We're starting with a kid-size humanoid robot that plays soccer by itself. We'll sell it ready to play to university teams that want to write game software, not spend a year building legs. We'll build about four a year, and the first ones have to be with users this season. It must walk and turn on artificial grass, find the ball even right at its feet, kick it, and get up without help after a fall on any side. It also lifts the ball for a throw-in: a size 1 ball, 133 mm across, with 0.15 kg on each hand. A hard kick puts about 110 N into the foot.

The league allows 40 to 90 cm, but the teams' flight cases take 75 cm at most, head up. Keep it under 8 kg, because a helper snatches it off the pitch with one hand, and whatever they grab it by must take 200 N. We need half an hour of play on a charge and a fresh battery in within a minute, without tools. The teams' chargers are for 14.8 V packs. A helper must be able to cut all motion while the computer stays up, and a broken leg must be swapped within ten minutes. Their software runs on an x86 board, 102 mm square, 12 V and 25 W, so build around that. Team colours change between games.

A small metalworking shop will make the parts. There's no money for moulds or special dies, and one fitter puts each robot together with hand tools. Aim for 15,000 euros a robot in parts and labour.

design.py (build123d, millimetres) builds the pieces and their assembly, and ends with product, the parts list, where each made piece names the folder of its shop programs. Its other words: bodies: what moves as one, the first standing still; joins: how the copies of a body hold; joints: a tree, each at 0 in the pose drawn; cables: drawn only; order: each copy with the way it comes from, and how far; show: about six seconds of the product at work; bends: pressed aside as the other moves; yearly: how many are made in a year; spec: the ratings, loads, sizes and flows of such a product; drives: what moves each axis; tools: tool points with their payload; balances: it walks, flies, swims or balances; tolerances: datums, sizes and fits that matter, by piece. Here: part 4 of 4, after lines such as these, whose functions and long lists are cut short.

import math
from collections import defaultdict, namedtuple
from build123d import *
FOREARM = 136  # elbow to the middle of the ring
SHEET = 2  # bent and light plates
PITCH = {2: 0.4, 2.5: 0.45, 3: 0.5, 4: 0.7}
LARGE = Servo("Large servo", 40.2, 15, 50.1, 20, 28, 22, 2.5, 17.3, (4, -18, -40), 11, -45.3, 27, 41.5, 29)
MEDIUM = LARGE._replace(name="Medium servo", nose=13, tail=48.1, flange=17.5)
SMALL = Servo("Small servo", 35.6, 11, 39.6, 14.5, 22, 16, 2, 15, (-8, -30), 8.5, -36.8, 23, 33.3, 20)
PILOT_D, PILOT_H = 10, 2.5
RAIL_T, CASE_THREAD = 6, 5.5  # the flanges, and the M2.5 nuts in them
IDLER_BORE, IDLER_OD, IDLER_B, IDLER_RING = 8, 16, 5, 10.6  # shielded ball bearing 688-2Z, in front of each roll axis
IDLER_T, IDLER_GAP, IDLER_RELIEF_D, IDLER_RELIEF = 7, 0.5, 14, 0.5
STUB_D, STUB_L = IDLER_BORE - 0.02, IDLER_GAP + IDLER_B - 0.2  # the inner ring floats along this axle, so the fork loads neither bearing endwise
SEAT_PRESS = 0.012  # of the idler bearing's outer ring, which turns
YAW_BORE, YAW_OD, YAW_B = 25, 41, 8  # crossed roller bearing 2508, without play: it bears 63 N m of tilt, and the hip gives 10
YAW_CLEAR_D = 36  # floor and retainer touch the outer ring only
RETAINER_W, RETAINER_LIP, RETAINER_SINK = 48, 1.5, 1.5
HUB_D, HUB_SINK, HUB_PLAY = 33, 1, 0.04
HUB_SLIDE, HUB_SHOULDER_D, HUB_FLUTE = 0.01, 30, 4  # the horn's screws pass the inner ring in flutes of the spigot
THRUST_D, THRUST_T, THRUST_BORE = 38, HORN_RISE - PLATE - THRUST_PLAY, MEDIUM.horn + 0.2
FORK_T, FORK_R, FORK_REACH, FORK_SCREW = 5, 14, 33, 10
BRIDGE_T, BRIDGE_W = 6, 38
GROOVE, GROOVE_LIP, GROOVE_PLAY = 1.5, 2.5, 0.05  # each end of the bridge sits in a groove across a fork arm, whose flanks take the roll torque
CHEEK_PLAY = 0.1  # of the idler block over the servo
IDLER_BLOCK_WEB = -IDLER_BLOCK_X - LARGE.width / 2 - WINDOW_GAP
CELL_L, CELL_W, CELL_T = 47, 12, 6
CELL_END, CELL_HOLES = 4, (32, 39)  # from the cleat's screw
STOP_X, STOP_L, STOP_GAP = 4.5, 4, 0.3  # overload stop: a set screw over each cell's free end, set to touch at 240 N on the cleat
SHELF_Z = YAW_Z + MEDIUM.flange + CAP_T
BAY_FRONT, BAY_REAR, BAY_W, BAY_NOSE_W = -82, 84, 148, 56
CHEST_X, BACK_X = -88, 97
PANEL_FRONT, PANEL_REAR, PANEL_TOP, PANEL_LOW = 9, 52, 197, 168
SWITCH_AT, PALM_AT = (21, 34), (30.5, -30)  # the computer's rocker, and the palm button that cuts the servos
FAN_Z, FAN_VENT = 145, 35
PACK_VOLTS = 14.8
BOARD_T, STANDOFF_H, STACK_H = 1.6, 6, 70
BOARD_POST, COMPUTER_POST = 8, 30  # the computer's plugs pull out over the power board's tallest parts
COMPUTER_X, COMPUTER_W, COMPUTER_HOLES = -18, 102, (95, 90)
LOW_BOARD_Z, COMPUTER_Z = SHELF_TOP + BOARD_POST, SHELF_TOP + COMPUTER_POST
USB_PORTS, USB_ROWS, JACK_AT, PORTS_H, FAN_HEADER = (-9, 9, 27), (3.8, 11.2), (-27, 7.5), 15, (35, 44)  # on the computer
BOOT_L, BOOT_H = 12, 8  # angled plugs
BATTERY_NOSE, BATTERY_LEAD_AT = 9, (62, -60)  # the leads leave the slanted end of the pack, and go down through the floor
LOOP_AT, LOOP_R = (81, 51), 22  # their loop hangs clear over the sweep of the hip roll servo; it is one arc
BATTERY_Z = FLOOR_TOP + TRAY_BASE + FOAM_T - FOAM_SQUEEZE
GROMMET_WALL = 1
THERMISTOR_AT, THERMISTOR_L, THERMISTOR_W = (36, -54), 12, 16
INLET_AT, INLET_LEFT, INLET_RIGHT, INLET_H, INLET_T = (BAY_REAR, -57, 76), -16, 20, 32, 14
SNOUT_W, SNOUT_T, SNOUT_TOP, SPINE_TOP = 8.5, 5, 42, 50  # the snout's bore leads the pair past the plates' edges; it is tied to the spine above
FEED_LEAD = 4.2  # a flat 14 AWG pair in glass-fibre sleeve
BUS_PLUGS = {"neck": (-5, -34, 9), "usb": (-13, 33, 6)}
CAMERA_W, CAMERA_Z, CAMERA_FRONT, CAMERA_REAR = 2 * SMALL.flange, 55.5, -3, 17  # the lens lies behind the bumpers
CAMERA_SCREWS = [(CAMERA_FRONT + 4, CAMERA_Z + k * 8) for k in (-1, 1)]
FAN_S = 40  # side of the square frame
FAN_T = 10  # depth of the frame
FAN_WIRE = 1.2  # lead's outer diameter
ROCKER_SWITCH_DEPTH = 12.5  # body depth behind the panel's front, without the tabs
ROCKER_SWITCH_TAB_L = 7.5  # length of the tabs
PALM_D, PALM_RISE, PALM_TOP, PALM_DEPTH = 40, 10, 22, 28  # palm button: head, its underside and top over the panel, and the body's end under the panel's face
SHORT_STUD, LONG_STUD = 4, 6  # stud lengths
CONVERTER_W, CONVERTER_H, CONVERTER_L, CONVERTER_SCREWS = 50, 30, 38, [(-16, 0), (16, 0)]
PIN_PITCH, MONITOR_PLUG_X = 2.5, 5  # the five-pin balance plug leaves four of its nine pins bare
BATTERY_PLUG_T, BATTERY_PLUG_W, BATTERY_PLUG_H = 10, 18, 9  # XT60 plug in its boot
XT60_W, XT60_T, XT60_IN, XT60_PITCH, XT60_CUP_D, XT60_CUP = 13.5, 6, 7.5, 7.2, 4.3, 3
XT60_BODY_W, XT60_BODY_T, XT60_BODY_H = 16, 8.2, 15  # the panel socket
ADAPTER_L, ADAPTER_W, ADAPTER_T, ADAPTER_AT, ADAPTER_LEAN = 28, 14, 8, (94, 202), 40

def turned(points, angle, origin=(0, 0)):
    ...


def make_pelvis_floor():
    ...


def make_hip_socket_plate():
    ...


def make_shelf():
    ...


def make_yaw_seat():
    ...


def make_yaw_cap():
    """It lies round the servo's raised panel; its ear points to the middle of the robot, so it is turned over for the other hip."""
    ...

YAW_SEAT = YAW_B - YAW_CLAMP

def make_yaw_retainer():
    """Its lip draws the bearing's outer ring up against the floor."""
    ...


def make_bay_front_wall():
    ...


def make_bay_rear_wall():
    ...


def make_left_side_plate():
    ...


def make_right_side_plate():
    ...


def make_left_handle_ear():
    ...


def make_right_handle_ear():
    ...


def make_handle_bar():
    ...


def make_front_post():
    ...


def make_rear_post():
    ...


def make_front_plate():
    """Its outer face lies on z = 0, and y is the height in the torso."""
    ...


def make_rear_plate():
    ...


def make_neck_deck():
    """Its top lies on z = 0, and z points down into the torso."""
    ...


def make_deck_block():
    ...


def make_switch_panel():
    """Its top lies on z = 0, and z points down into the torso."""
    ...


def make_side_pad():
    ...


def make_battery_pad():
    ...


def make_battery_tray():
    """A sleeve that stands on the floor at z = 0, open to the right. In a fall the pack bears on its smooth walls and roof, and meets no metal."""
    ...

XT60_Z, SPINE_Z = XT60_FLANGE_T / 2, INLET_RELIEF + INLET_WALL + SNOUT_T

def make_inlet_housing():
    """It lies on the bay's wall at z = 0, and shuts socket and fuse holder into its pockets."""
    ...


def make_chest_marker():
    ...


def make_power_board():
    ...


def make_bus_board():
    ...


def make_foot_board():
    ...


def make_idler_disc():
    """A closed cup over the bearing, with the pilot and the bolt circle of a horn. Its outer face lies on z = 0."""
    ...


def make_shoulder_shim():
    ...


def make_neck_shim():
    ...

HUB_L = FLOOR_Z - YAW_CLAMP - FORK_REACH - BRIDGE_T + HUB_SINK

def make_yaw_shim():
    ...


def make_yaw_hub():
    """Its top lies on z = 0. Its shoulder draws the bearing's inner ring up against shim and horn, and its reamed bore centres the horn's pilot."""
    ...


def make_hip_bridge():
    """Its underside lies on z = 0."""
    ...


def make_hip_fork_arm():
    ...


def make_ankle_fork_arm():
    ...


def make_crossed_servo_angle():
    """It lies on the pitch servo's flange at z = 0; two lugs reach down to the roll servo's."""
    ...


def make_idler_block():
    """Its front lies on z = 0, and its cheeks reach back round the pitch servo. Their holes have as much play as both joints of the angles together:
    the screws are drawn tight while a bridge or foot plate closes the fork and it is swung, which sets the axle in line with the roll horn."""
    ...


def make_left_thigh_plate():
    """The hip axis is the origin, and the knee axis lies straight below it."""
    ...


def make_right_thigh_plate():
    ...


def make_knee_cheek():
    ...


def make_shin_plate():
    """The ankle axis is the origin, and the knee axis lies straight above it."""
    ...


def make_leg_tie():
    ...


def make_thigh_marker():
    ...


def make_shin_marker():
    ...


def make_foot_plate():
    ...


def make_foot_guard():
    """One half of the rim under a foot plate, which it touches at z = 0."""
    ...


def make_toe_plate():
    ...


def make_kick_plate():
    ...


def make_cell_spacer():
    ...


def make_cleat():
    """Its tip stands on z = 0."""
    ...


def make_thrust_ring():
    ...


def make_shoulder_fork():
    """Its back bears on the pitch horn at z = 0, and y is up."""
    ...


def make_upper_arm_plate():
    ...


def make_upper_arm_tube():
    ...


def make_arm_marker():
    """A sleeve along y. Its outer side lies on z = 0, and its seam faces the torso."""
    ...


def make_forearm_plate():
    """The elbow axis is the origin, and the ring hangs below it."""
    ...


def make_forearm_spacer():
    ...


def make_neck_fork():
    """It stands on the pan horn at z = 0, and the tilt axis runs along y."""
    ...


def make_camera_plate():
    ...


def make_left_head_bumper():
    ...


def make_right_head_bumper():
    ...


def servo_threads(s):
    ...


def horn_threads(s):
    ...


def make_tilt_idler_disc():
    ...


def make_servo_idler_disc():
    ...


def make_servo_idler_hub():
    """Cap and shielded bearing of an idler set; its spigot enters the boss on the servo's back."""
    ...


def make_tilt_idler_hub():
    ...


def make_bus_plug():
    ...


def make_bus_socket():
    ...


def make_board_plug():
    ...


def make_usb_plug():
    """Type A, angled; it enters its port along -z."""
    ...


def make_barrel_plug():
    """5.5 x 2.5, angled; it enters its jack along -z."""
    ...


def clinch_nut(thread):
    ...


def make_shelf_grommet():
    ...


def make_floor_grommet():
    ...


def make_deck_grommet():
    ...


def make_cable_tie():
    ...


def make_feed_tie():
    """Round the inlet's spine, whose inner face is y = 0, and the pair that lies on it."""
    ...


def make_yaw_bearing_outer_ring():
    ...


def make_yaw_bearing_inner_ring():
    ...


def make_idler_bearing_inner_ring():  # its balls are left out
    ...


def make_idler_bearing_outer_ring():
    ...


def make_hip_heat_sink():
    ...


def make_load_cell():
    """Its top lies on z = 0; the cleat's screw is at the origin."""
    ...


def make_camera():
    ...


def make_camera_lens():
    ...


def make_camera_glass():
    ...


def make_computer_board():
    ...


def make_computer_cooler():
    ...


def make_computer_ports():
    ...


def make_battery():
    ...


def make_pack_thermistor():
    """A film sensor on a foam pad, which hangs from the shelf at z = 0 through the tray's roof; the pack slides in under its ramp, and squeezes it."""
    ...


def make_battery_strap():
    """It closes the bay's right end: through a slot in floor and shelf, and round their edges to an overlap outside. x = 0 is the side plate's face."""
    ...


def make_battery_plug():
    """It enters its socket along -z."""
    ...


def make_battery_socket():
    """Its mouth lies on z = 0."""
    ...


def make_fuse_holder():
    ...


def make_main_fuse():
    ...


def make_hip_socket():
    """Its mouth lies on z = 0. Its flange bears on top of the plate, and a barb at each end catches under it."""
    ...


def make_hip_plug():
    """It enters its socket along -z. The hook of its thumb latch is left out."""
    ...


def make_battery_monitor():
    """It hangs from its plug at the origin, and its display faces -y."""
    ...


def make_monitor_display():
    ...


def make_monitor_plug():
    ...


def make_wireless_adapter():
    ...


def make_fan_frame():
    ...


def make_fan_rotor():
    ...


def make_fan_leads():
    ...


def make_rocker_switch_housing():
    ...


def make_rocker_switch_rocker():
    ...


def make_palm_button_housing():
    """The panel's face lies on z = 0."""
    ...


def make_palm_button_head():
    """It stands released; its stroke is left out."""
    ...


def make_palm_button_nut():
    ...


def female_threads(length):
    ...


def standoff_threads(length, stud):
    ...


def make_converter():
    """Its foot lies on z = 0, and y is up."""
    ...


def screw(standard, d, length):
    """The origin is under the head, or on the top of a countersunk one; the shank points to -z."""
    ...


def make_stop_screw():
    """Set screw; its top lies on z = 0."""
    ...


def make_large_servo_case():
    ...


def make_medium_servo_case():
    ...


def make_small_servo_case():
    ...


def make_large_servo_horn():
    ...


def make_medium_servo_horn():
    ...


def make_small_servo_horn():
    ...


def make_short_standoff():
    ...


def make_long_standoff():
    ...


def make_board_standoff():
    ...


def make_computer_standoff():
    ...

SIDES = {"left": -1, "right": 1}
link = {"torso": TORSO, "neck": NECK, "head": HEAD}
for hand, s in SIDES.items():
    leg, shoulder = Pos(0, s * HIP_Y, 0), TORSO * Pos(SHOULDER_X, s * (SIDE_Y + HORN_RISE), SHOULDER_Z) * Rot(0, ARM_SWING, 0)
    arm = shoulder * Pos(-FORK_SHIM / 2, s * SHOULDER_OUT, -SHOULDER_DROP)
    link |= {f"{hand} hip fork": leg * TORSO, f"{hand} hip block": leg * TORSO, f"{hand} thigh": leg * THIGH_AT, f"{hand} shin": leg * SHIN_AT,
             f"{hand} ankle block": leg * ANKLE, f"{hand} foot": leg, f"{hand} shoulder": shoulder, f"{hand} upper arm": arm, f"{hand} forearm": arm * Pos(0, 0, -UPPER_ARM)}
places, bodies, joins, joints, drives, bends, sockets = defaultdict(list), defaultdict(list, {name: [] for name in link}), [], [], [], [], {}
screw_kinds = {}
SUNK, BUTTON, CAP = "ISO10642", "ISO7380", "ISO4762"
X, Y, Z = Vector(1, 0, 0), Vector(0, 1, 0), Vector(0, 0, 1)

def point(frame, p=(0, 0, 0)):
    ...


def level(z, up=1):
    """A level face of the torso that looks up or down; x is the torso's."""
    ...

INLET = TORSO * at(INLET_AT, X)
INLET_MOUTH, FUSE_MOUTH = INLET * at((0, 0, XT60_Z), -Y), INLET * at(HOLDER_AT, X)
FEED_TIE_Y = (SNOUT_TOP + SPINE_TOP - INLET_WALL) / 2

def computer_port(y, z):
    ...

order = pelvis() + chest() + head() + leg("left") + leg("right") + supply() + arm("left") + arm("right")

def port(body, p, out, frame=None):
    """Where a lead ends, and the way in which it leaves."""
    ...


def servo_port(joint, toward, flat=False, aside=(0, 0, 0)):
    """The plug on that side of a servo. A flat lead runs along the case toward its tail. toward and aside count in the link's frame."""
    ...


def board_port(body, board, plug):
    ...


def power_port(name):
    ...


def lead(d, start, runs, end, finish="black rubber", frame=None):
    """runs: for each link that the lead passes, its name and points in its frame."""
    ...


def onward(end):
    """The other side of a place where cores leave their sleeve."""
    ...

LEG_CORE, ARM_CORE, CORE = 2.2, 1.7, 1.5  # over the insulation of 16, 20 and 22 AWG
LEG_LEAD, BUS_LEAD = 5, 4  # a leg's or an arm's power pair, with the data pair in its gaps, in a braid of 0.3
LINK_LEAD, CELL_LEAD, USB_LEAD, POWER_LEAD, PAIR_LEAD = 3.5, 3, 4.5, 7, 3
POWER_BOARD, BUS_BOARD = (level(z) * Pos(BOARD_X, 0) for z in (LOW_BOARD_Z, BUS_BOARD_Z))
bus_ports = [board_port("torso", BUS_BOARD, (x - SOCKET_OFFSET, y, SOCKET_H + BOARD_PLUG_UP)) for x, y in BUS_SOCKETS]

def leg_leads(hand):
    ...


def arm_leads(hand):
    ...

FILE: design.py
def torso_leads():
    def computer(y, z=USB_ROWS[1], up=1):
        return port("torso", (0, up * BOOT_H / 2, BOOT_L / 2), Y * up, computer_port(y, z))

    def switch():
        return port("torso", (SWITCH_AT[0], SWITCH_AT[1] + 3.5, PANEL_TOP - ROCKER_SWITCH_DEPTH - ROCKER_SWITCH_TAB_L + 1), -Z)

    def pack(ahead):
        return port("torso", (BATTERY_LEAD_AT[0] - ahead, BATTERY_LEAD_AT[1], BATTERY_Z + 2), (-3, 0, -5))

    def core(k):
        return port("torso", (k * XT60_PITCH / 2, 0, BATTERY_PLUG_H), (0, 3, 2), INLET_MOUTH)

    def sleeve(k=0):
        return port("torso", (LOOP_AT[0] + LOOP_R, INLET_AT[1] + k * LINK_LEAD / 2, LOOP_AT[1]), (0, -1, -8))

    cups = port("torso", (-XT60_PITCH / 2, XT60_BODY_H + XT60_CUP, SPINE_Z - FEED_LEAD / 2), Y, INLET)
    snout = [(INLET_AT[0] + SPINE_Z - FEED_LEAD / 2, INLET_AT[1], INLET_AT[2] + y) for y in (INLET_H + FEED_LEAD, SNOUT_TOP, FEED_TIE_Y)]
    loop = [(x, BATTERY_LEAD_AT[1] - out, z) for turn, out in enumerate((0, 1, 1, -1)) for x, z in turned([(-LOOP_R, 0)], 45 * turn, LOOP_AT)]
    converter_x = BAY_FRONT + SHEET + CONVERTER_L
    return [
        lead(BUS_LEAD, bus_ports[2], [("torso", (81, 2, 210), (62, 6, 217), (30, 10, 210), (2, 8, 215), (-12, 9, 202), (-18, 14, 193))], servo_port("neck pan", Y, True)),
        lead(BUS_LEAD, servo_port("neck pan", -Y, True),
             [("torso", (-19, -13, 192), (-14, -7, 206), (-19, -7, 220)), ("head", (15, -10, -26), (32, -15, -11), (37, -8, 6))], servo_port("neck tilt", X)),
        lead(USB_LEAD, port("head", (CAMERA_REAR + 3, 0, CAMERA_Z - 6), X), [("head", (33, -3, 43), (35, -13, 20), (22, -17, -4), (6, -13, -25)),
                                                                              ("torso", (-21, -1, 215), (-13, 0, 202), (-4, 2, 176), (16, 6, 168), (34, 9, 160))], computer(USB_PORTS[1])),
        lead(USB_LEAD, computer(USB_PORTS[2]), [("torso", (44, 26, 161), (59, 33, 171), (66, 58, 180), (67, 64, 208), (62, 48, 217), (59, 37, 211))], board_port("torso", BUS_BOARD, BUS_PLUGS["usb"])),
        lead(LINK_LEAD, computer(USB_PORTS[0]), [("torso", (41, -5, 160), (46, 14, 168), (43, 40, 169), (53, 55, 167))],
             port("torso", (-ADAPTER_L / 2 - 12, 0, ADAPTER_T / 2 + 1), -X, places["Wireless adapter"][0])),
        lead(POWER_LEAD, pack(0), [("torso", *loop)], sleeve()),
        lead(LINK_LEAD, onward(sleeve(-1)), [], core(-1), "red plastic"),
        lead(LINK_LEAD, onward(sleeve(1)), [], core(1)),
        lead(PAIR_LEAD, pack(POWER_LEAD), [("torso", (54, -55, 50), (69, -56, 35), (83, -55, 30), (94, -47, 33), (99, -39, 46), (106, -43, 55), (114, -54, 53))], port("torso", (MONITOR_PLUG_X, 0, 0), Z, places["Monitor plug"][0])),
        lead(FEED_LEAD, cups, [("torso", *snout, (89, -60, 130), (92, -60, 144), (91, -49, 154), (85, -36, 151), (80, -32, 141))], power_port("battery")),
        lead(BUS_LEAD, power_port("neck"), [("torso", (65, 40, 135), (74, 16, 156), (73, -25, 163), (69, -50, 177), (77, -65, 192), (75, -55, 217), (69, -39, 214))], board_port("torso", BUS_BOARD, BUS_PLUGS["neck"])),
        lead(PAIR_LEAD, power_port("servo switch"), [("torso", (60, -24, 132), (57, -21, 145), (44, -23, 154))], port("torso", (*PALM_AT, PANEL_TOP - PALM_DEPTH), -Z)),
        lead(PAIR_LEAD, power_port("computer switch"), [("torso", (58, -34, 140), (54, -13, 167), (35, 18, 168), (26, 30, 167))], switch()),
        lead(CORE, power_port("thermistor"), [("torso", (83, -49, 124), (76, -52, 124), (53, -57, 119), (29, -59, 110), (20, -61, 107), (18, -60, 102), (20, -58, 98), (22, -56, 97))],
             port("torso", (THERMISTOR_AT[0] - THERMISTOR_L / 2, THERMISTOR_AT[1], SHELF_Z - GROMMET_WALL), (-3, 0, -1))),
        lead(BUS_LEAD, power_port("converter"), [("torso", (52, -9, 131), (44, -4, 134), (32, 6, 128), (24, 24, 124), (17, 41, 115), (16, 44, 103), (15, 33, 90), (9, 18, 90), (-6, 9, 91), (-24, 8, 87))],
             port("torso", (converter_x, 8, 86), X), "red plastic"),
        lead(BUS_LEAD, port("torso", (converter_x, -8, 86), X), [("torso", (-24, -9, 87), (-6, -8, 92), (11, -16, 92), (16, -33, 91), (18, -43, 100), (23, -43, 114), (36, -31, 127))], computer(*JACK_AT, -1)),
        lead(2.4, port("torso", (BACK_X + FAN_T - FAN_WIRE / 2, 0, FAN_Z - FAN_S / 2 - 12), -Z), [("torso", (102, 0, 106), (94, 0, 104), (70, 16, 106), (48, 37, 108), (40, 42, 126), (36, 45, 143), (24, 45, 147))],
             port("torso", (*FAN_HEADER, BOARD_T + 5), Z, level(COMPUTER_Z) * Pos(COMPUTER_X, 0))),
    ]


# Supply rails
#   Pack, 14.8 V (16.8 full), 5 Ah: its own sleeved 14 AWG lead, clear of arms and hips, to the XT60 socket that is fixed on the back. The 30 A main fuse sits on that socket's
#     plus cup; a sleeved 14 AWG pair goes on through the inlet's snout, where it is tied, to the power board. The balance lead feeds the cell monitor.
#     The board's guard turns both rails off under 12.7 V, and latches them off over 58 C at the thermistor, or if that is unplugged, broken or shorted.
#   Servo rail, 14.8 V, 25 A fuse: two MOSFETs on the power board, which the palm button's opening contact turns off in 0.1 ms; that stops every drive.
#     Each leg: 15 A fuse, XT60 plug, 16 AWG pair to the hip socket, where each pole has two 9 A pins, and from the hip plug to the ankle;
#       2.5 A in a walk, 12 A at rated torque, 37 A if all six servos stall, which blows the fuse within a second. Both plugs of the yaw servo are tapped at the hip socket.
#     Each arm: 7.5 A fuse, XT30 plug, 20 AWG pair; 5 A at rated torque, 16 A in a stall. Neck: 3 A fuse, through the bus board.
#     A limb's pair runs past each servo, and both of its 3 A plugs are tapped from it in 22 AWG: each bears about half of one servo's current, 1.1 A at rated torque and 3.2 A in a stall.
#     Each servo holds its own driver and encoder, limits its current, and shuts down when it stalls.
#   Computer rail, 14.8 V, 5 A fuse: a MOSFET that the rocker works, then the converter, 12 V 5 A, for the computer and its fan.
#   USB, 5 V from the computer: camera, wireless adapter, and the bus board with its inertial sensor, which so stays awake when the drives are stopped.
#     Bus 1, RS-485: left hip yaw, hip roll, hip pitch, knee, ankle roll, ankle pitch, then the foot board with its four load cells, which makes its 3.3 V from the leg's pair.
#     Bus 2, RS-485: the same for the right leg. Bus 3, three sockets: shoulder pitch, shoulder roll and elbow of each arm; neck pan and tilt. The bus board biases all three.
# A lead of several cores is one cable, and the plugs on the power board and on the cells' leads end where their sockets do
cables = torso_leads() + [one for hand in SIDES for one in leg_leads(hand) + arm_leads(hand)]


def pose(seconds, **moves):
    return {"move": {name.replace("_", " "): angle for name, angle in moves.items()}, "seconds": seconds}


def stride(hand, hip, knee, ankle, **more):
    return {f"{hand}_{name}": angle for name, angle in dict(hip_pitch=hip, knee=knee, ankle_pitch=ankle, **more).items()}


def swing(hand, pitch, roll, elbow):
    return {f"{hand}_shoulder_pitch": pitch, f"{hand}_shoulder_roll": roll, f"{hand}_elbow": elbow}


def both_arms(*angles):
    return swing("left", *angles) | swing("right", *angles)


show = [
    pose(0.7, neck_pan=-45, neck_tilt=-55, **both_arms(-20, 12, 80)),
    pose(0.8, neck_pan=90, **stride("left", 32, 60, 28, hip_yaw=14, hip_roll=9, ankle_roll=-9), **swing("right", 25, 12, 95)),
    pose(0.5, neck_pan=24, neck_tilt=-20, **stride("left", 0, 0, 0, hip_yaw=0, hip_roll=0, ankle_roll=0), **swing("right", -20, 12, 80)),
    pose(0.6, **stride("right", 32, 60, 28, hip_yaw=14, hip_roll=9, ankle_roll=-9), **swing("left", 25, 12, 95)),
    pose(0.5, neck_tilt=0, **stride("right", 0, 0, 0, hip_yaw=0, hip_roll=0, ankle_roll=0), **swing("left", -20, 12, 80)),
    pose(0.5, **stride("right", 25, 55, 30, hip_roll=4), **swing("left", -35, 40, 50), **swing("right", 30, 40, 70)),
    pose(0.5, **stride("right", -5, 75, 5)),
    pose(0.2, **stride("right", 30, 60, 15)),
    pose(0.3, neck_tilt=-60, **stride("right", 65, 0, -20), **swing("left", 55, 30, 60), **swing("right", -45, 30, 30)),
    pose(0.6, **stride("right", 30, 55, 25)),
    pose(0.7, **stride("right", 0, 0, 0, hip_roll=0), **both_arms(90, 10, 0)),
    pose(0.3, **both_arms(90, -5, 0)),
    pose(0.5, **both_arms(150, -5, 20)),
    pose(0.3, **both_arms(100, 10, 0)),
    pose(0.8, neck_pan=0, neck_tilt=0, **both_arms(0, 0, 0)),
]


def copies(piece, shape):
    return [where * shape for where in places[piece]]


if __name__ == "__main__":
    assembly = Compound(children=[
        *copies("Pelvis floor", make_pelvis_floor()),  # Pelvis floor
        *copies("Floor grommet", make_floor_grommet()),  # Floor grommet
        *copies("Yaw retainer", make_yaw_retainer()),  # Yaw retainer
        *copies("Yaw bearing outer ring", make_yaw_bearing_outer_ring()),  # Yaw bearing outer ring
        *copies("Yaw bearing inner ring", make_yaw_bearing_inner_ring()),  # Yaw bearing inner ring
        *copies("Hip socket plate", make_hip_socket_plate()),  # Hip socket plate
        *copies("Hip socket", make_hip_socket()),  # Hip socket
        *copies("Hip plug", make_hip_plug()),  # Hip plug
        *copies("Yaw seat", make_yaw_seat()),  # Yaw seat
        *copies("Medium servo case", make_medium_servo_case()),  # Medium servo case
        *copies("Medium servo horn", make_medium_servo_horn()),  # Medium servo horn
        *copies("White bus plug", make_bus_plug()),  # White bus plug
        *copies("Yaw shim", make_yaw_shim()),  # Yaw shim
        *copies("Yaw hub", make_yaw_hub()),  # Yaw hub
        *copies("Hip bridge", make_hip_bridge()),  # Hip bridge
        *copies("Yaw cap", make_yaw_cap()),  # Yaw cap
        *copies("Bay front wall", make_bay_front_wall()),  # Bay front wall
        *copies("Clinch nut M3", clinch_nut(3)),  # Clinch nut M3
        *copies("Converter", make_converter()),  # Converter
        *copies("Bay rear wall", make_bay_rear_wall()),  # Bay rear wall
        *copies("Battery socket", make_battery_socket()),  # Battery socket
        *copies("Inlet housing", make_inlet_housing()),  # Inlet housing
        *copies("Fuse holder", make_fuse_holder()),  # Fuse holder
        *copies("Main fuse", make_main_fuse()),  # Main fuse
        *copies("Feed tie", make_feed_tie()),  # Feed tie
        *copies("Battery pad", make_battery_pad()),  # Battery pad
        *copies("Battery tray", make_battery_tray()),  # Battery tray
        *copies("Shelf", make_shelf()),  # Shelf
        *copies("Shelf grommet", make_shelf_grommet()),  # Shelf grommet
        *copies("Pack thermistor", make_pack_thermistor()),  # Pack thermistor
        *copies("Rear post", make_rear_post()),  # Rear post
        *copies("Computer board", make_computer_board()),  # Computer board
        *copies("Computer cooler", make_computer_cooler()),  # Computer cooler
        *copies("Computer ports", make_computer_ports()),  # Computer ports
        *copies("Computer standoff", make_computer_standoff()),  # Computer standoff
        *copies("Board standoff", make_board_standoff()),  # Board standoff
        *copies("Short standoff", make_short_standoff()),  # Short standoff
        *copies("USB plug", make_usb_plug()),  # USB plug
        *copies("Barrel plug", make_barrel_plug()),  # Barrel plug
        *copies("Power board", make_power_board()),  # Power board
        *copies("Long standoff", make_long_standoff()),  # Long standoff
        *copies("Bus board", make_bus_board()),  # Bus board
        *copies("Bus socket", make_bus_socket()),  # Bus socket
        *copies("Board plug", make_board_plug()),  # Board plug
        *copies("Left side plate", make_left_side_plate()),  # Left side plate
        *copies("Deck block", make_deck_block()),  # Deck block
        *copies("Left handle ear", make_left_handle_ear()),  # Left handle ear
        *copies("Right side plate", make_right_side_plate()),  # Right side plate
        *copies("Right handle ear", make_right_handle_ear()),  # Right handle ear
        *copies("Switch panel", make_switch_panel()),  # Switch panel
        *copies("Clinch nut M2.5", clinch_nut(2.5)),  # Clinch nut M2.5
        *copies("Rocker switch housing", make_rocker_switch_housing()),  # Rocker switch housing
        *copies("Rocker switch rocker", make_rocker_switch_rocker()),  # Rocker switch rocker
        *copies("Palm button housing", make_palm_button_housing()),  # Palm button housing
        *copies("Palm button head", make_palm_button_head()),  # Palm button head
        *copies("Palm button nut", make_palm_button_nut()),  # Palm button nut
        *copies("Handle bar", make_handle_bar()),  # Handle bar
        *copies("Front plate", make_front_plate()),  # Front plate
        *copies("Rear plate", make_rear_plate()),  # Rear plate
        *copies("Fan frame", make_fan_frame()),  # Fan frame
        *copies("Fan rotor", make_fan_rotor()),  # Fan rotor
        *copies("Fan leads", make_fan_leads()),  # Fan leads
        *copies("Front post", make_front_post()),  # Front post
        *copies("Side pad", make_side_pad()),  # Side pad
        *copies("Neck deck", make_neck_deck()),  # Neck deck
        *copies("Deck grommet", make_deck_grommet()),  # Deck grommet
        *copies("Small servo case", make_small_servo_case()),  # Small servo case
        *copies("Small servo horn", make_small_servo_horn()),  # Small servo horn
        *copies("Chest marker", make_chest_marker()),  # Chest marker
        *copies("Tilt idler disc", make_tilt_idler_disc()),  # Tilt idler disc
        *copies("Tilt idler hub", make_tilt_idler_hub()),  # Tilt idler hub
        *copies("Camera plate", make_camera_plate()),  # Camera plate
        *copies("Camera", make_camera()),  # Camera
        *copies("Camera lens", make_camera_lens()),  # Camera lens
        *copies("Camera glass", make_camera_glass()),  # Camera glass
        *copies("Left head bumper", make_left_head_bumper()),  # Left head bumper
        *copies("Right head bumper", make_right_head_bumper()),  # Right head bumper
        *copies("Neck fork", make_neck_fork()),  # Neck fork
        *copies("Neck shim", make_neck_shim()),  # Neck shim
        *copies("Foot plate", make_foot_plate()),  # Foot plate
        *copies("Foot guard", make_foot_guard()),  # Foot guard
        *copies("Cell spacer", make_cell_spacer()),  # Cell spacer
        *copies("Load cell", make_load_cell()),  # Load cell
        *copies("Cleat", make_cleat()),  # Cleat
        *copies("Toe plate", make_toe_plate()),  # Toe plate
        *copies("Foot board", make_foot_board()),  # Foot board
        *copies("Large servo case", make_large_servo_case()),  # Large servo case
        *copies("Large servo horn", make_large_servo_horn()),  # Large servo horn
        *copies("Black bus plug", make_bus_plug()),  # Black bus plug
        *copies("Ankle fork arm", make_ankle_fork_arm()),  # Ankle fork arm
        *copies("Ankle servo angle", make_crossed_servo_angle()),  # Ankle servo angle
        *copies("Ankle idler disc", make_idler_disc()),  # Ankle idler disc
        *copies("Idler bearing inner ring", make_idler_bearing_inner_ring()),  # Idler bearing inner ring
        *copies("Idler bearing outer ring", make_idler_bearing_outer_ring()),  # Idler bearing outer ring
        *copies("Servo idler disc", make_servo_idler_disc()),  # Servo idler disc
        *copies("Servo idler hub", make_servo_idler_hub()),  # Servo idler hub
        *copies("Ankle idler block", make_idler_block()),  # Ankle idler block
        *copies("Shin plate", make_shin_plate()),  # Shin plate
        *copies("Leg tie", make_leg_tie()),  # Leg tie
        *copies("Idler disc", make_idler_disc()),  # Idler disc
        *copies("Knee cheek", make_knee_cheek()),  # Knee cheek
        *copies("Left thigh plate", make_left_thigh_plate()),  # Left thigh plate
        *copies("Hip heat sink", make_hip_heat_sink()),  # Hip heat sink
        *copies("Hip fork arm", make_hip_fork_arm()),  # Hip fork arm
        *copies("Hip servo angle", make_crossed_servo_angle()),  # Hip servo angle
        *copies("Hip idler block", make_idler_block()),  # Hip idler block
        *copies("Right thigh plate", make_right_thigh_plate()),  # Right thigh plate
        *copies("Cable tie", make_cable_tie()),  # Cable tie
        *copies("Thigh marker", make_thigh_marker()),  # Thigh marker
        *copies("Shin marker", make_shin_marker()),  # Shin marker
        *copies("Kick plate", make_kick_plate()),  # Kick plate
        *copies("Battery", make_battery()),  # Battery
        *copies("Battery strap", make_battery_strap()),  # Battery strap
        *copies("Battery plug", make_battery_plug()),  # Battery plug
        *copies("Wireless adapter", make_wireless_adapter()),  # Wireless adapter
        *copies("Battery monitor", make_battery_monitor()),  # Battery monitor
        *copies("Monitor display", make_monitor_display()),  # Monitor display
        *copies("Monitor plug", make_monitor_plug()),  # Monitor plug
        *copies("Upper arm tube", make_upper_arm_tube()),  # Upper arm tube
        *copies("Upper arm plate", make_upper_arm_plate()),  # Upper arm plate
        *copies("Forearm plate", make_forearm_plate()),  # Forearm plate
        *copies("Forearm spacer", make_forearm_spacer()),  # Forearm spacer
        *copies("Arm marker", make_arm_marker()),  # Arm marker
        *copies("Thrust ring", make_thrust_ring()),  # Thrust ring
        *copies("Shoulder fork", make_shoulder_fork()),  # Shoulder fork
        *copies("Shoulder shim", make_shoulder_shim()),  # Shoulder shim
        *copies("Stop screw, thread lock", make_stop_screw()),  # Stop screw, thread lock
        *copies("Black button head screw M2.5x10, thread lock", screw(BUTTON, 2.5, 10)),  # Black button head screw M2.5x10, thread lock
        *copies("Black button head screw M2.5x12, thread lock", screw(BUTTON, 2.5, 12)),  # Black button head screw M2.5x12, thread lock
        *copies("Black button head screw M2.5x5, thread lock", screw(BUTTON, 2.5, 5)),  # Black button head screw M2.5x5, thread lock
        *copies("Black button head screw M2.5x6, nylon patch", screw(BUTTON, 2.5, 6)),  # Black button head screw M2.5x6, nylon patch
        *copies("Black button head screw M2.5x6, thread lock", screw(BUTTON, 2.5, 6)),  # Black button head screw M2.5x6, thread lock
        *copies("Black button head screw M2.5x8, nylon patch", screw(BUTTON, 2.5, 8)),  # Black button head screw M2.5x8, nylon patch
        *copies("Black button head screw M2.5x8, thread lock", screw(BUTTON, 2.5, 8)),  # Black button head screw M2.5x8, thread lock
        *copies("Black button head screw M3x14, thread lock", screw(BUTTON, 3, 14)),  # Black button head screw M3x14, thread lock
        *copies("Black button head screw M3x20, nylon patch", screw(BUTTON, 3, 20)),  # Black button head screw M3x20, nylon patch
        *copies("Black button head screw M3x6, nylon patch", screw(BUTTON, 3, 6)),  # Black button head screw M3x6, nylon patch
        *copies("Black button head screw M3x6, thread lock", screw(BUTTON, 3, 6)),  # Black button head screw M3x6, thread lock
        *copies("Black cap screw M2.5x20, thread lock", screw(CAP, 2.5, 20)),  # Black cap screw M2.5x20, thread lock
        *copies("Black cap screw M2.5x22, thread lock", screw(CAP, 2.5, 22)),  # Black cap screw M2.5x22, thread lock
        *copies("Black cap screw M3x10, thread lock", screw(CAP, 3, 10)),  # Black cap screw M3x10, thread lock
        *copies("Black countersunk screw M2.5x10, thread lock", screw(SUNK, 2.5, 10)),  # Black countersunk screw M2.5x10, thread lock
        *copies("Black countersunk screw M2.5x14, thread lock", screw(SUNK, 2.5, 14)),  # Black countersunk screw M2.5x14, thread lock
        *copies("Black countersunk screw M2.5x8, thread lock", screw(SUNK, 2.5, 8)),  # Black countersunk screw M2.5x8, thread lock
        *copies("Black countersunk screw M3x10, thread lock", screw(SUNK, 3, 10)),  # Black countersunk screw M3x10, thread lock
        *copies("Black countersunk screw M3x6, nylon patch", screw(SUNK, 3, 6)),  # Black countersunk screw M3x6, nylon patch
        *copies("Bright button head screw M2.5x10, thread lock", screw(BUTTON, 2.5, 10)),  # Bright button head screw M2.5x10, thread lock
        *copies("Bright button head screw M2.5x6, thread lock", screw(BUTTON, 2.5, 6)),  # Bright button head screw M2.5x6, thread lock
        *copies("Bright button head screw M2.5x8, thread lock", screw(BUTTON, 2.5, 8)),  # Bright button head screw M2.5x8, thread lock
        *copies("Bright button head screw M3x10, thread lock", screw(BUTTON, 3, 10)),  # Bright button head screw M3x10, thread lock
        *copies("Bright button head screw M3x14, thread lock", screw(BUTTON, 3, 14)),  # Bright button head screw M3x14, thread lock
        *copies("Bright button head screw M3x6, thread lock", screw(BUTTON, 3, 6)),  # Bright button head screw M3x6, thread lock
        *copies("Bright button head screw M3x8, thread lock", screw(BUTTON, 3, 8)),  # Bright button head screw M3x8, thread lock
        *copies("Bright button head screw M4x10, thread lock", screw(BUTTON, 4, 10)),  # Bright button head screw M4x10, thread lock
        *copies("Bright countersunk screw M2x6, thread lock", screw(SUNK, 2, 6)),  # Bright countersunk screw M2x6, thread lock
        *copies("Bright countersunk screw M3x10, thread lock", screw(SUNK, 3, 10)),  # Bright countersunk screw M3x10, thread lock
        *copies("Bright countersunk screw M3x6, thread lock", screw(SUNK, 3, 6)),  # Bright countersunk screw M3x6, thread lock
    ])

CUT, BENT = "aluminium 6061-T6", "aluminium 5052-H32"
BARE, BLACK, BLUE = "aluminium", "#17171a anodised", "#1668c8 felt"

MADE = [
    (CUT, BARE, ["Pelvis floor", "Shelf", "Left side plate", "Right side plate", "Left handle ear", "Right handle ear", "Handle bar", "Front post", "Rear post", "Deck block",
                 "Yaw seat", "Yaw cap", "Yaw retainer", "Yaw hub", "Hip bridge", "Hip fork arm", "Idler disc",
                 "Camera plate", "Cell spacer", "Upper arm tube", "Hip socket plate"]),
    (CUT, BLACK, ["Left thigh plate", "Right thigh plate", "Knee cheek", "Shin plate", "Leg tie", "Ankle fork arm", "Foot plate", "Upper arm plate", "Forearm plate", "Forearm spacer"]),
    (BENT, BARE, ["Front plate", "Rear plate", "Bay front wall", "Bay rear wall", "Neck deck", "Switch panel", "Neck fork", "Shoulder fork", "Shoulder shim", "Neck shim"]),
    ("stainless steel 304", "stainless steel", ["Yaw shim"]),
    ("acetal (POM)", "black plastic", ["Cleat", "Thrust ring"]),
    ("PETG", "black plastic", ["Foot guard", "Toe plate", "Kick plate", "Left head bumper", "Right head bumper", "Battery tray", "Inlet housing"]),
    ("felt", BLUE, ["Chest marker", "Arm marker", "Thigh marker", "Shin marker"]),
    ("foam", "black foam", ["Side pad", "Battery pad"]),
    ("FR4", "black plastic", ["Power board", "Bus board", "Foot board"]),
]


def bought(name, material, finish, grams, threads=None):
    return {"bought": name, "material": material, "finish": finish, "grams": grams} | ({"threads": threads} if threads else {})


def limits(datum, *features):
    return {"general": "ISO 2768-mK", "datums": [datum], "features": list(features)}


def servo_pieces(size, name, grams, horn_grams):
    return {f"{size.name} case": bought(name, "aluminium and PA6-GF30", "#1c1c1e plastic", grams - horn_grams, servo_threads(size)),
            f"{size.name} horn": bought(name, "aluminium", BARE, horn_grams, horn_threads(size))}


YAW_BEARING, IDLER_BEARING = "crossed roller bearing 25 x 41 x 8, split inner ring, 3.83 kN", "ball bearing 688-2Z, shielded, 8 x 16 x 5"
SERVO_IDLER = "idler bearing set HN05-I101 for the MX-64 and MX-106 servos"
TILT_IDLER, CAMERA = "idler bearing set HN07-I101 for the MX-28 servo", "global-shutter USB camera 29 x 29 x 20, 5 V 2 W, with wide CS lens"
COMPUTER, MONITOR = "x86 computer board 102 x 102 with cooler, memory and drive, 12 V 25 W", "battery cell monitor with buzzers, 4S"
FAN, SWITCH = "axial fan 40 x 40 x 10, 12 V, 11 m3/h", "rectangular rocker switch 21 x 15, cut-out 19.2 x 13, 1-pole, 10 A"
PALM_BUTTON = "latching palm button, 40 mm head, turn to release, 16 mm mount, 28 deep, one opening contact"

product = {
    "name": "Kid-size soccer humanoid robot",
    "yearly": 4,
    "pieces": {name: {"folder": name.lower().replace(" ", "_"), "material": material, "finish": finish} for material, finish, names in MADE for name in names}
    | {f"{kind} {name}": {"folder": folder, "material": CUT, "finish": finish} for kind, finish in (("Hip", BARE), ("Ankle", BLACK))
       for name, folder in (("servo angle", "crossed_servo_angle"), ("idler block", "idler_block"))}
    | servo_pieces(LARGE, "smart servo actuator Dynamixel MX-106R, 14.8 V 6.3 A, 225:1, 10 N m, 4096-step absolute encoder", 153, 9)
    | servo_pieces(MEDIUM, "smart servo actuator Dynamixel MX-64R, 14.8 V 5.2 A, 200:1, 7.3 N m, 4096-step absolute encoder", 126, 9)
    | servo_pieces(SMALL, "smart servo actuator Dynamixel MX-28R, 14.8 V 1.7 A, 193:1, 3.1 N m, 4096-step absolute encoder", 72, 5)
    | {name: {"bought": f"{standard} M{d}x{length}", "finish": "stainless steel" if bright else "blackened steel"} for name, (standard, d, length, bright) in screw_kinds.items()}
    | {
        "Tilt idler disc": bought(TILT_IDLER, "aluminium", BARE, 4, horn_threads(SMALL)),
        "Tilt idler hub": bought(TILT_IDLER, "steel", "steel", 2),
        "Servo idler disc": bought(SERVO_IDLER, "aluminium", BARE, 6.5, horn_threads(LARGE)),
        "Servo idler hub": bought(SERVO_IDLER, "steel", "blackened steel", 2),
        "Stop screw, thread lock": {"bought": f"ISO4026 M3x{STOP_L}", "finish": "blackened steel"},
        "Idler bearing inner ring": bought(IDLER_BEARING, "bearing steel", "ground steel", 1.3),
        "Idler bearing outer ring": bought(IDLER_BEARING, "bearing steel", "ground steel", 2.7),
        "Yaw bearing outer ring": bought(YAW_BEARING, "bearing steel", "ground steel", 29),
        "Yaw bearing inner ring": bought(YAW_BEARING, "bearing steel", "ground steel", 21),
        "Hip socket": bought("keyed panel socket Molex Mini-Fit Jr 5559, 6 pins, 9 A a pin", "PA6", "black plastic", 3.5),
        "Hip plug": bought("keyed latching crimp plug Molex Mini-Fit Jr 5557, 6 pins, 9 A a pin", "PA6", "black plastic", 2.5),
        "White bus plug": bought("keyed crimp plug, 4 pins, 2.5 mm pitch, white", "PA6", "white plastic", 0.6),
        "Black bus plug": bought("keyed crimp plug, 4 pins, 2.5 mm pitch, black", "PA6", "black plastic", 0.6),
        "Ankle idler disc": {"folder": "idler_disc", "material": CUT, "finish": BLACK},
        "Bus socket": bought("keyed board socket Molex 5267, 4 pins, 2.5 mm pitch", "PA6", "white plastic", 0.4),
        "Board plug": bought("keyed crimp plug Molex 5264, 4 pins, 2.5 mm pitch", "PA6", "white plastic", 0.4),
        "USB plug": bought("angled USB type A plug, moulded on its lead", "PVC", "black plastic", 4),
        "Barrel plug": bought("angled barrel plug 5.5 x 2.5, moulded on its lead", "PVC", "black plastic", 3),
        "Clinch nut M3": {"bought": "CLINCH M3"},
        "Clinch nut M2.5": {"bought": "CLINCH M2.5"},
        "Shelf grommet": bought("rubber edge grommet for a 16 x 28 opening", "rubber", "black rubber", 0.7),
        "Floor grommet": bought("rubber edge grommet for a 24 x 38 opening", "rubber", "black rubber", 1),
        "Deck grommet": bought("rubber edge grommet for a 12 x 28 opening", "rubber", "black rubber", 0.6),
        "Cable tie": bought("cable tie 3.6 x 100", "PA6", "black plastic", 0.3),  # its head is left out
        "Feed tie": bought("cable tie 3.6 x 100", "PA6", "black plastic", 0.3),
        "Hip heat sink": bought("stick-on heat sink 24 x 20 x 10", "aluminium", BLACK, 6),
        "Load cell": bought("strain-gauge beam load cell 47 x 12 x 6, 20 kg, 1 kohm bridge", "aluminium", BARE, 8,
                            [{"male": False, "d": 3, "pitch": PITCH[3], "from": [x, 0, 0], "to": [x, 0, -CELL_T]} for x in (0, *CELL_HOLES)]),
        "Camera": bought(CAMERA, "aluminium", "#2a2624 paint", 36,
                         [{"male": False, "d": 2.5, "pitch": PITCH[2.5], "from": [x, k * CAMERA_W / 2, z], "to": [x, k * (CAMERA_W / 2 - CASE_THREAD), z]} for x, z in CAMERA_SCREWS for k in (-1, 1)]),
        "Camera lens": bought(CAMERA, "aluminium", BLACK, 14),
        "Camera glass": bought(CAMERA, "glass", "clear", 1),
        "Computer board": bought(COMPUTER, "FR4", "green plastic", 140),
        "Computer cooler": bought(COMPUTER, "copper and PBT", "black plastic", 90),
        "Computer ports": bought(COMPUTER, "steel", "steel", 30),
        "Wireless adapter": bought("USB wireless adapter on a short lead, 5 V", "ABS", "black plastic", 8),
        "Battery": bought("lithium polymer battery 4S, 14.8 V 5 Ah, 30C, with balance lead", "lithium polymer cells", "#222226 plastic", 490),
        "Pack thermistor": bought("NTC film thermistor 100 kohm 1%, B 3950, on a self-adhesive foam pad", "foam", "black foam", 0.3),
        "Battery strap": bought("hook-and-loop band, 20 wide", "fabric", "black fabric", 4),
        "Converter": bought("potted DC converter module, 14.8 V to 12 V 60 W", "aluminium", "#1b2036 paint", 80,
                            [{"male": False, "d": 3, "pitch": PITCH[3], "from": [x, y, 0], "to": [x, y, CASE_THREAD]} for x, y in CONVERTER_SCREWS]),
        "Battery plug": bought("XT60 plug in a boot, 60 A", "PA6", "black rubber", 6),
        "Battery socket": bought("XT60 panel socket with flange, 60 A", "PA6", "black plastic", 6),
        "Fuse holder": bought("in-line holder for a MINI blade fuse, 30 A", "PA6", "black plastic", 3),
        "Main fuse": bought("MINI blade fuse 30 A 32 V, breaks 1000 A", "PA6", "green plastic", 0.6),
        "Battery monitor": bought(MONITOR, "FR4", "black plastic", 7),
        "Monitor display": bought(MONITOR, "PC", "#e8202a plastic", 1.5),
        "Monitor plug": bought(MONITOR, "PA6", "white plastic", 0.5),
        "Fan frame": bought(FAN, "PBT-GF30", "black plastic", 9.9),
        "Fan rotor": bought(FAN, "PBT-GF30", "dark grey plastic", 6.8),
        "Fan leads": bought(FAN, "copper wire in pvc", "black plastic", 0.17),
        "Rocker switch housing": bought(SWITCH, "PA6", "black plastic", 3),
        "Rocker switch rocker": bought(SWITCH, "PA6", "#e0283c plastic", 1),
        "Palm button housing": bought(PALM_BUTTON, "PA6", "black plastic", 9),
        "Palm button head": bought(PALM_BUTTON, "PA6", "#e0283c plastic", 8),
        "Palm button nut": bought("ring nut for the 16 mm palm button", "PA6", "black plastic", 1),
        "Board standoff": bought("hexagon standoff M3 x 8, female-female, 5.5 across flats, brass", "brass", "brass", 1.4, female_threads(BOARD_POST)),
        "Computer standoff": bought("hexagon standoff M3 x 30, female-female, 5.5 across flats, brass", "brass", "brass", 5.9, female_threads(COMPUTER_POST)),
        "Short standoff": bought("male-female hexagon standoff M3 x 6 + 4, 5.5 across flats, brass", "brass", "brass", 1.3, standoff_threads(STANDOFF_H, SHORT_STUD)),
        "Long standoff": bought("male-female hexagon standoff M3 x 70 + 6, 5.5 across flats, aluminium", "aluminium", BARE, 5, standoff_threads(STACK_H, LONG_STUD)),
    },
    "bodies": dict(bodies),
    "joins": joins,
    "joints": joints,
    "drives": drives,
    "tools": [{"on": plate, "at": point(link[f"{hand} forearm"], (0, 0, -FOREARM)), "payload_kg": 0.15}  # 161 apart; 4 degrees of inward roll seat a size 1 ball between them
              for hand, plate in zip(SIDES, ("Forearm plate-1", "Forearm plate-3"))],
    "bends": bends,
    "balances": True,
    "cables": cables,
    "order": order,
    "show": show,
    "tolerances": {
        "Yaw retainer": limits([RETAINER_W / 2 - 1, 0, 0], {"at": [YAW_OD / 2, 0, -YAW_B / 2], "size": "H7", "ra": 0.8}, {"at": [YAW_CLEAR_D / 2 + 1, 0, -YAW_SEAT], "place": 0.025}),
        "Yaw hub": limits([PILOT_D / 2 + 1, 0, 0], {"at": [*turned([((YAW_BORE - HUB_SLIDE) / 2, 0)], 22.5)[0], -YAW_B / 2], "size": "js6", "ra": 0.8}, {"at": [PILOT_D / 2, 0, -1], "size": "H7"},
                          {"at": [HUB_SHOULDER_D / 2 - 1, 0, -YAW_SEAT], "place": 0.025}, {"at": [(HUB_D - HUB_PLAY) / 2, 0, 2 - HUB_L], "size": "h8"}),
        "Hip bridge": limits([-HUB_D / 2 - 4, 0, BRIDGE_T], {"at": [HUB_D / 2, 0, BRIDGE_T - HUB_SINK / 2], "size": "H9"}, {"at": [-HUB_D / 2 - 4, 0, 0], "place": 0.025}),
        "Hip fork arm": limits([0, FORK_REACH - GROOVE_PLAY / 2, FORK_T - GROOVE / 2], {"at": [0, FORK_REACH + BRIDGE_T + GROOVE_PLAY / 2, FORK_T - GROOVE / 2], "place": 0.025}),
        "Thrust ring": limits([THRUST_D / 2 - 2, 0, 0], {"at": [THRUST_D / 2 - 2, 0, THRUST_T], "place": 0.025}),
    }
    | {disc: limits([PILOT_D / 2 + 2, 0, 0], {"at": [(IDLER_OD - SEAT_PRESS) / 2, 0, IDLER_B / 2 - IDLER_T], "size": "JS7", "ra": 0.8}, {"at": [PILOT_D / 2, 0, PILOT_H / 2], "size": "h8"})
       for disc in ("Idler disc", "Ankle idler disc")}
    | {block: limits([STUB_D, 0, 0], {"at": [STUB_D / 2, 0, STUB_L / 2], "size": "js8", "ra": 0.8},
                     *({"at": [k * (LARGE.flange + CHEEK_PLAY / 2), -7, -IDLER_BLOCK_WEB - 2], "place": 0.025} for k in (-1, 1))) for block in ("Hip idler block", "Ankle idler block")},
    "spec": {"grams": 6300, "volts": PACK_VOLTS, "watts": 110, "run_hours": 0.5,  # mass, mean power and run time are estimates
             "loads": [{"on": "Handle bar-1", "newtons": 200, "way": [0, 0, 1]}, {"on": "Kick plate-1", "newtons": 110, "way": [1, 0, 0]}]},  # snatched up at 3 g; a kick
}
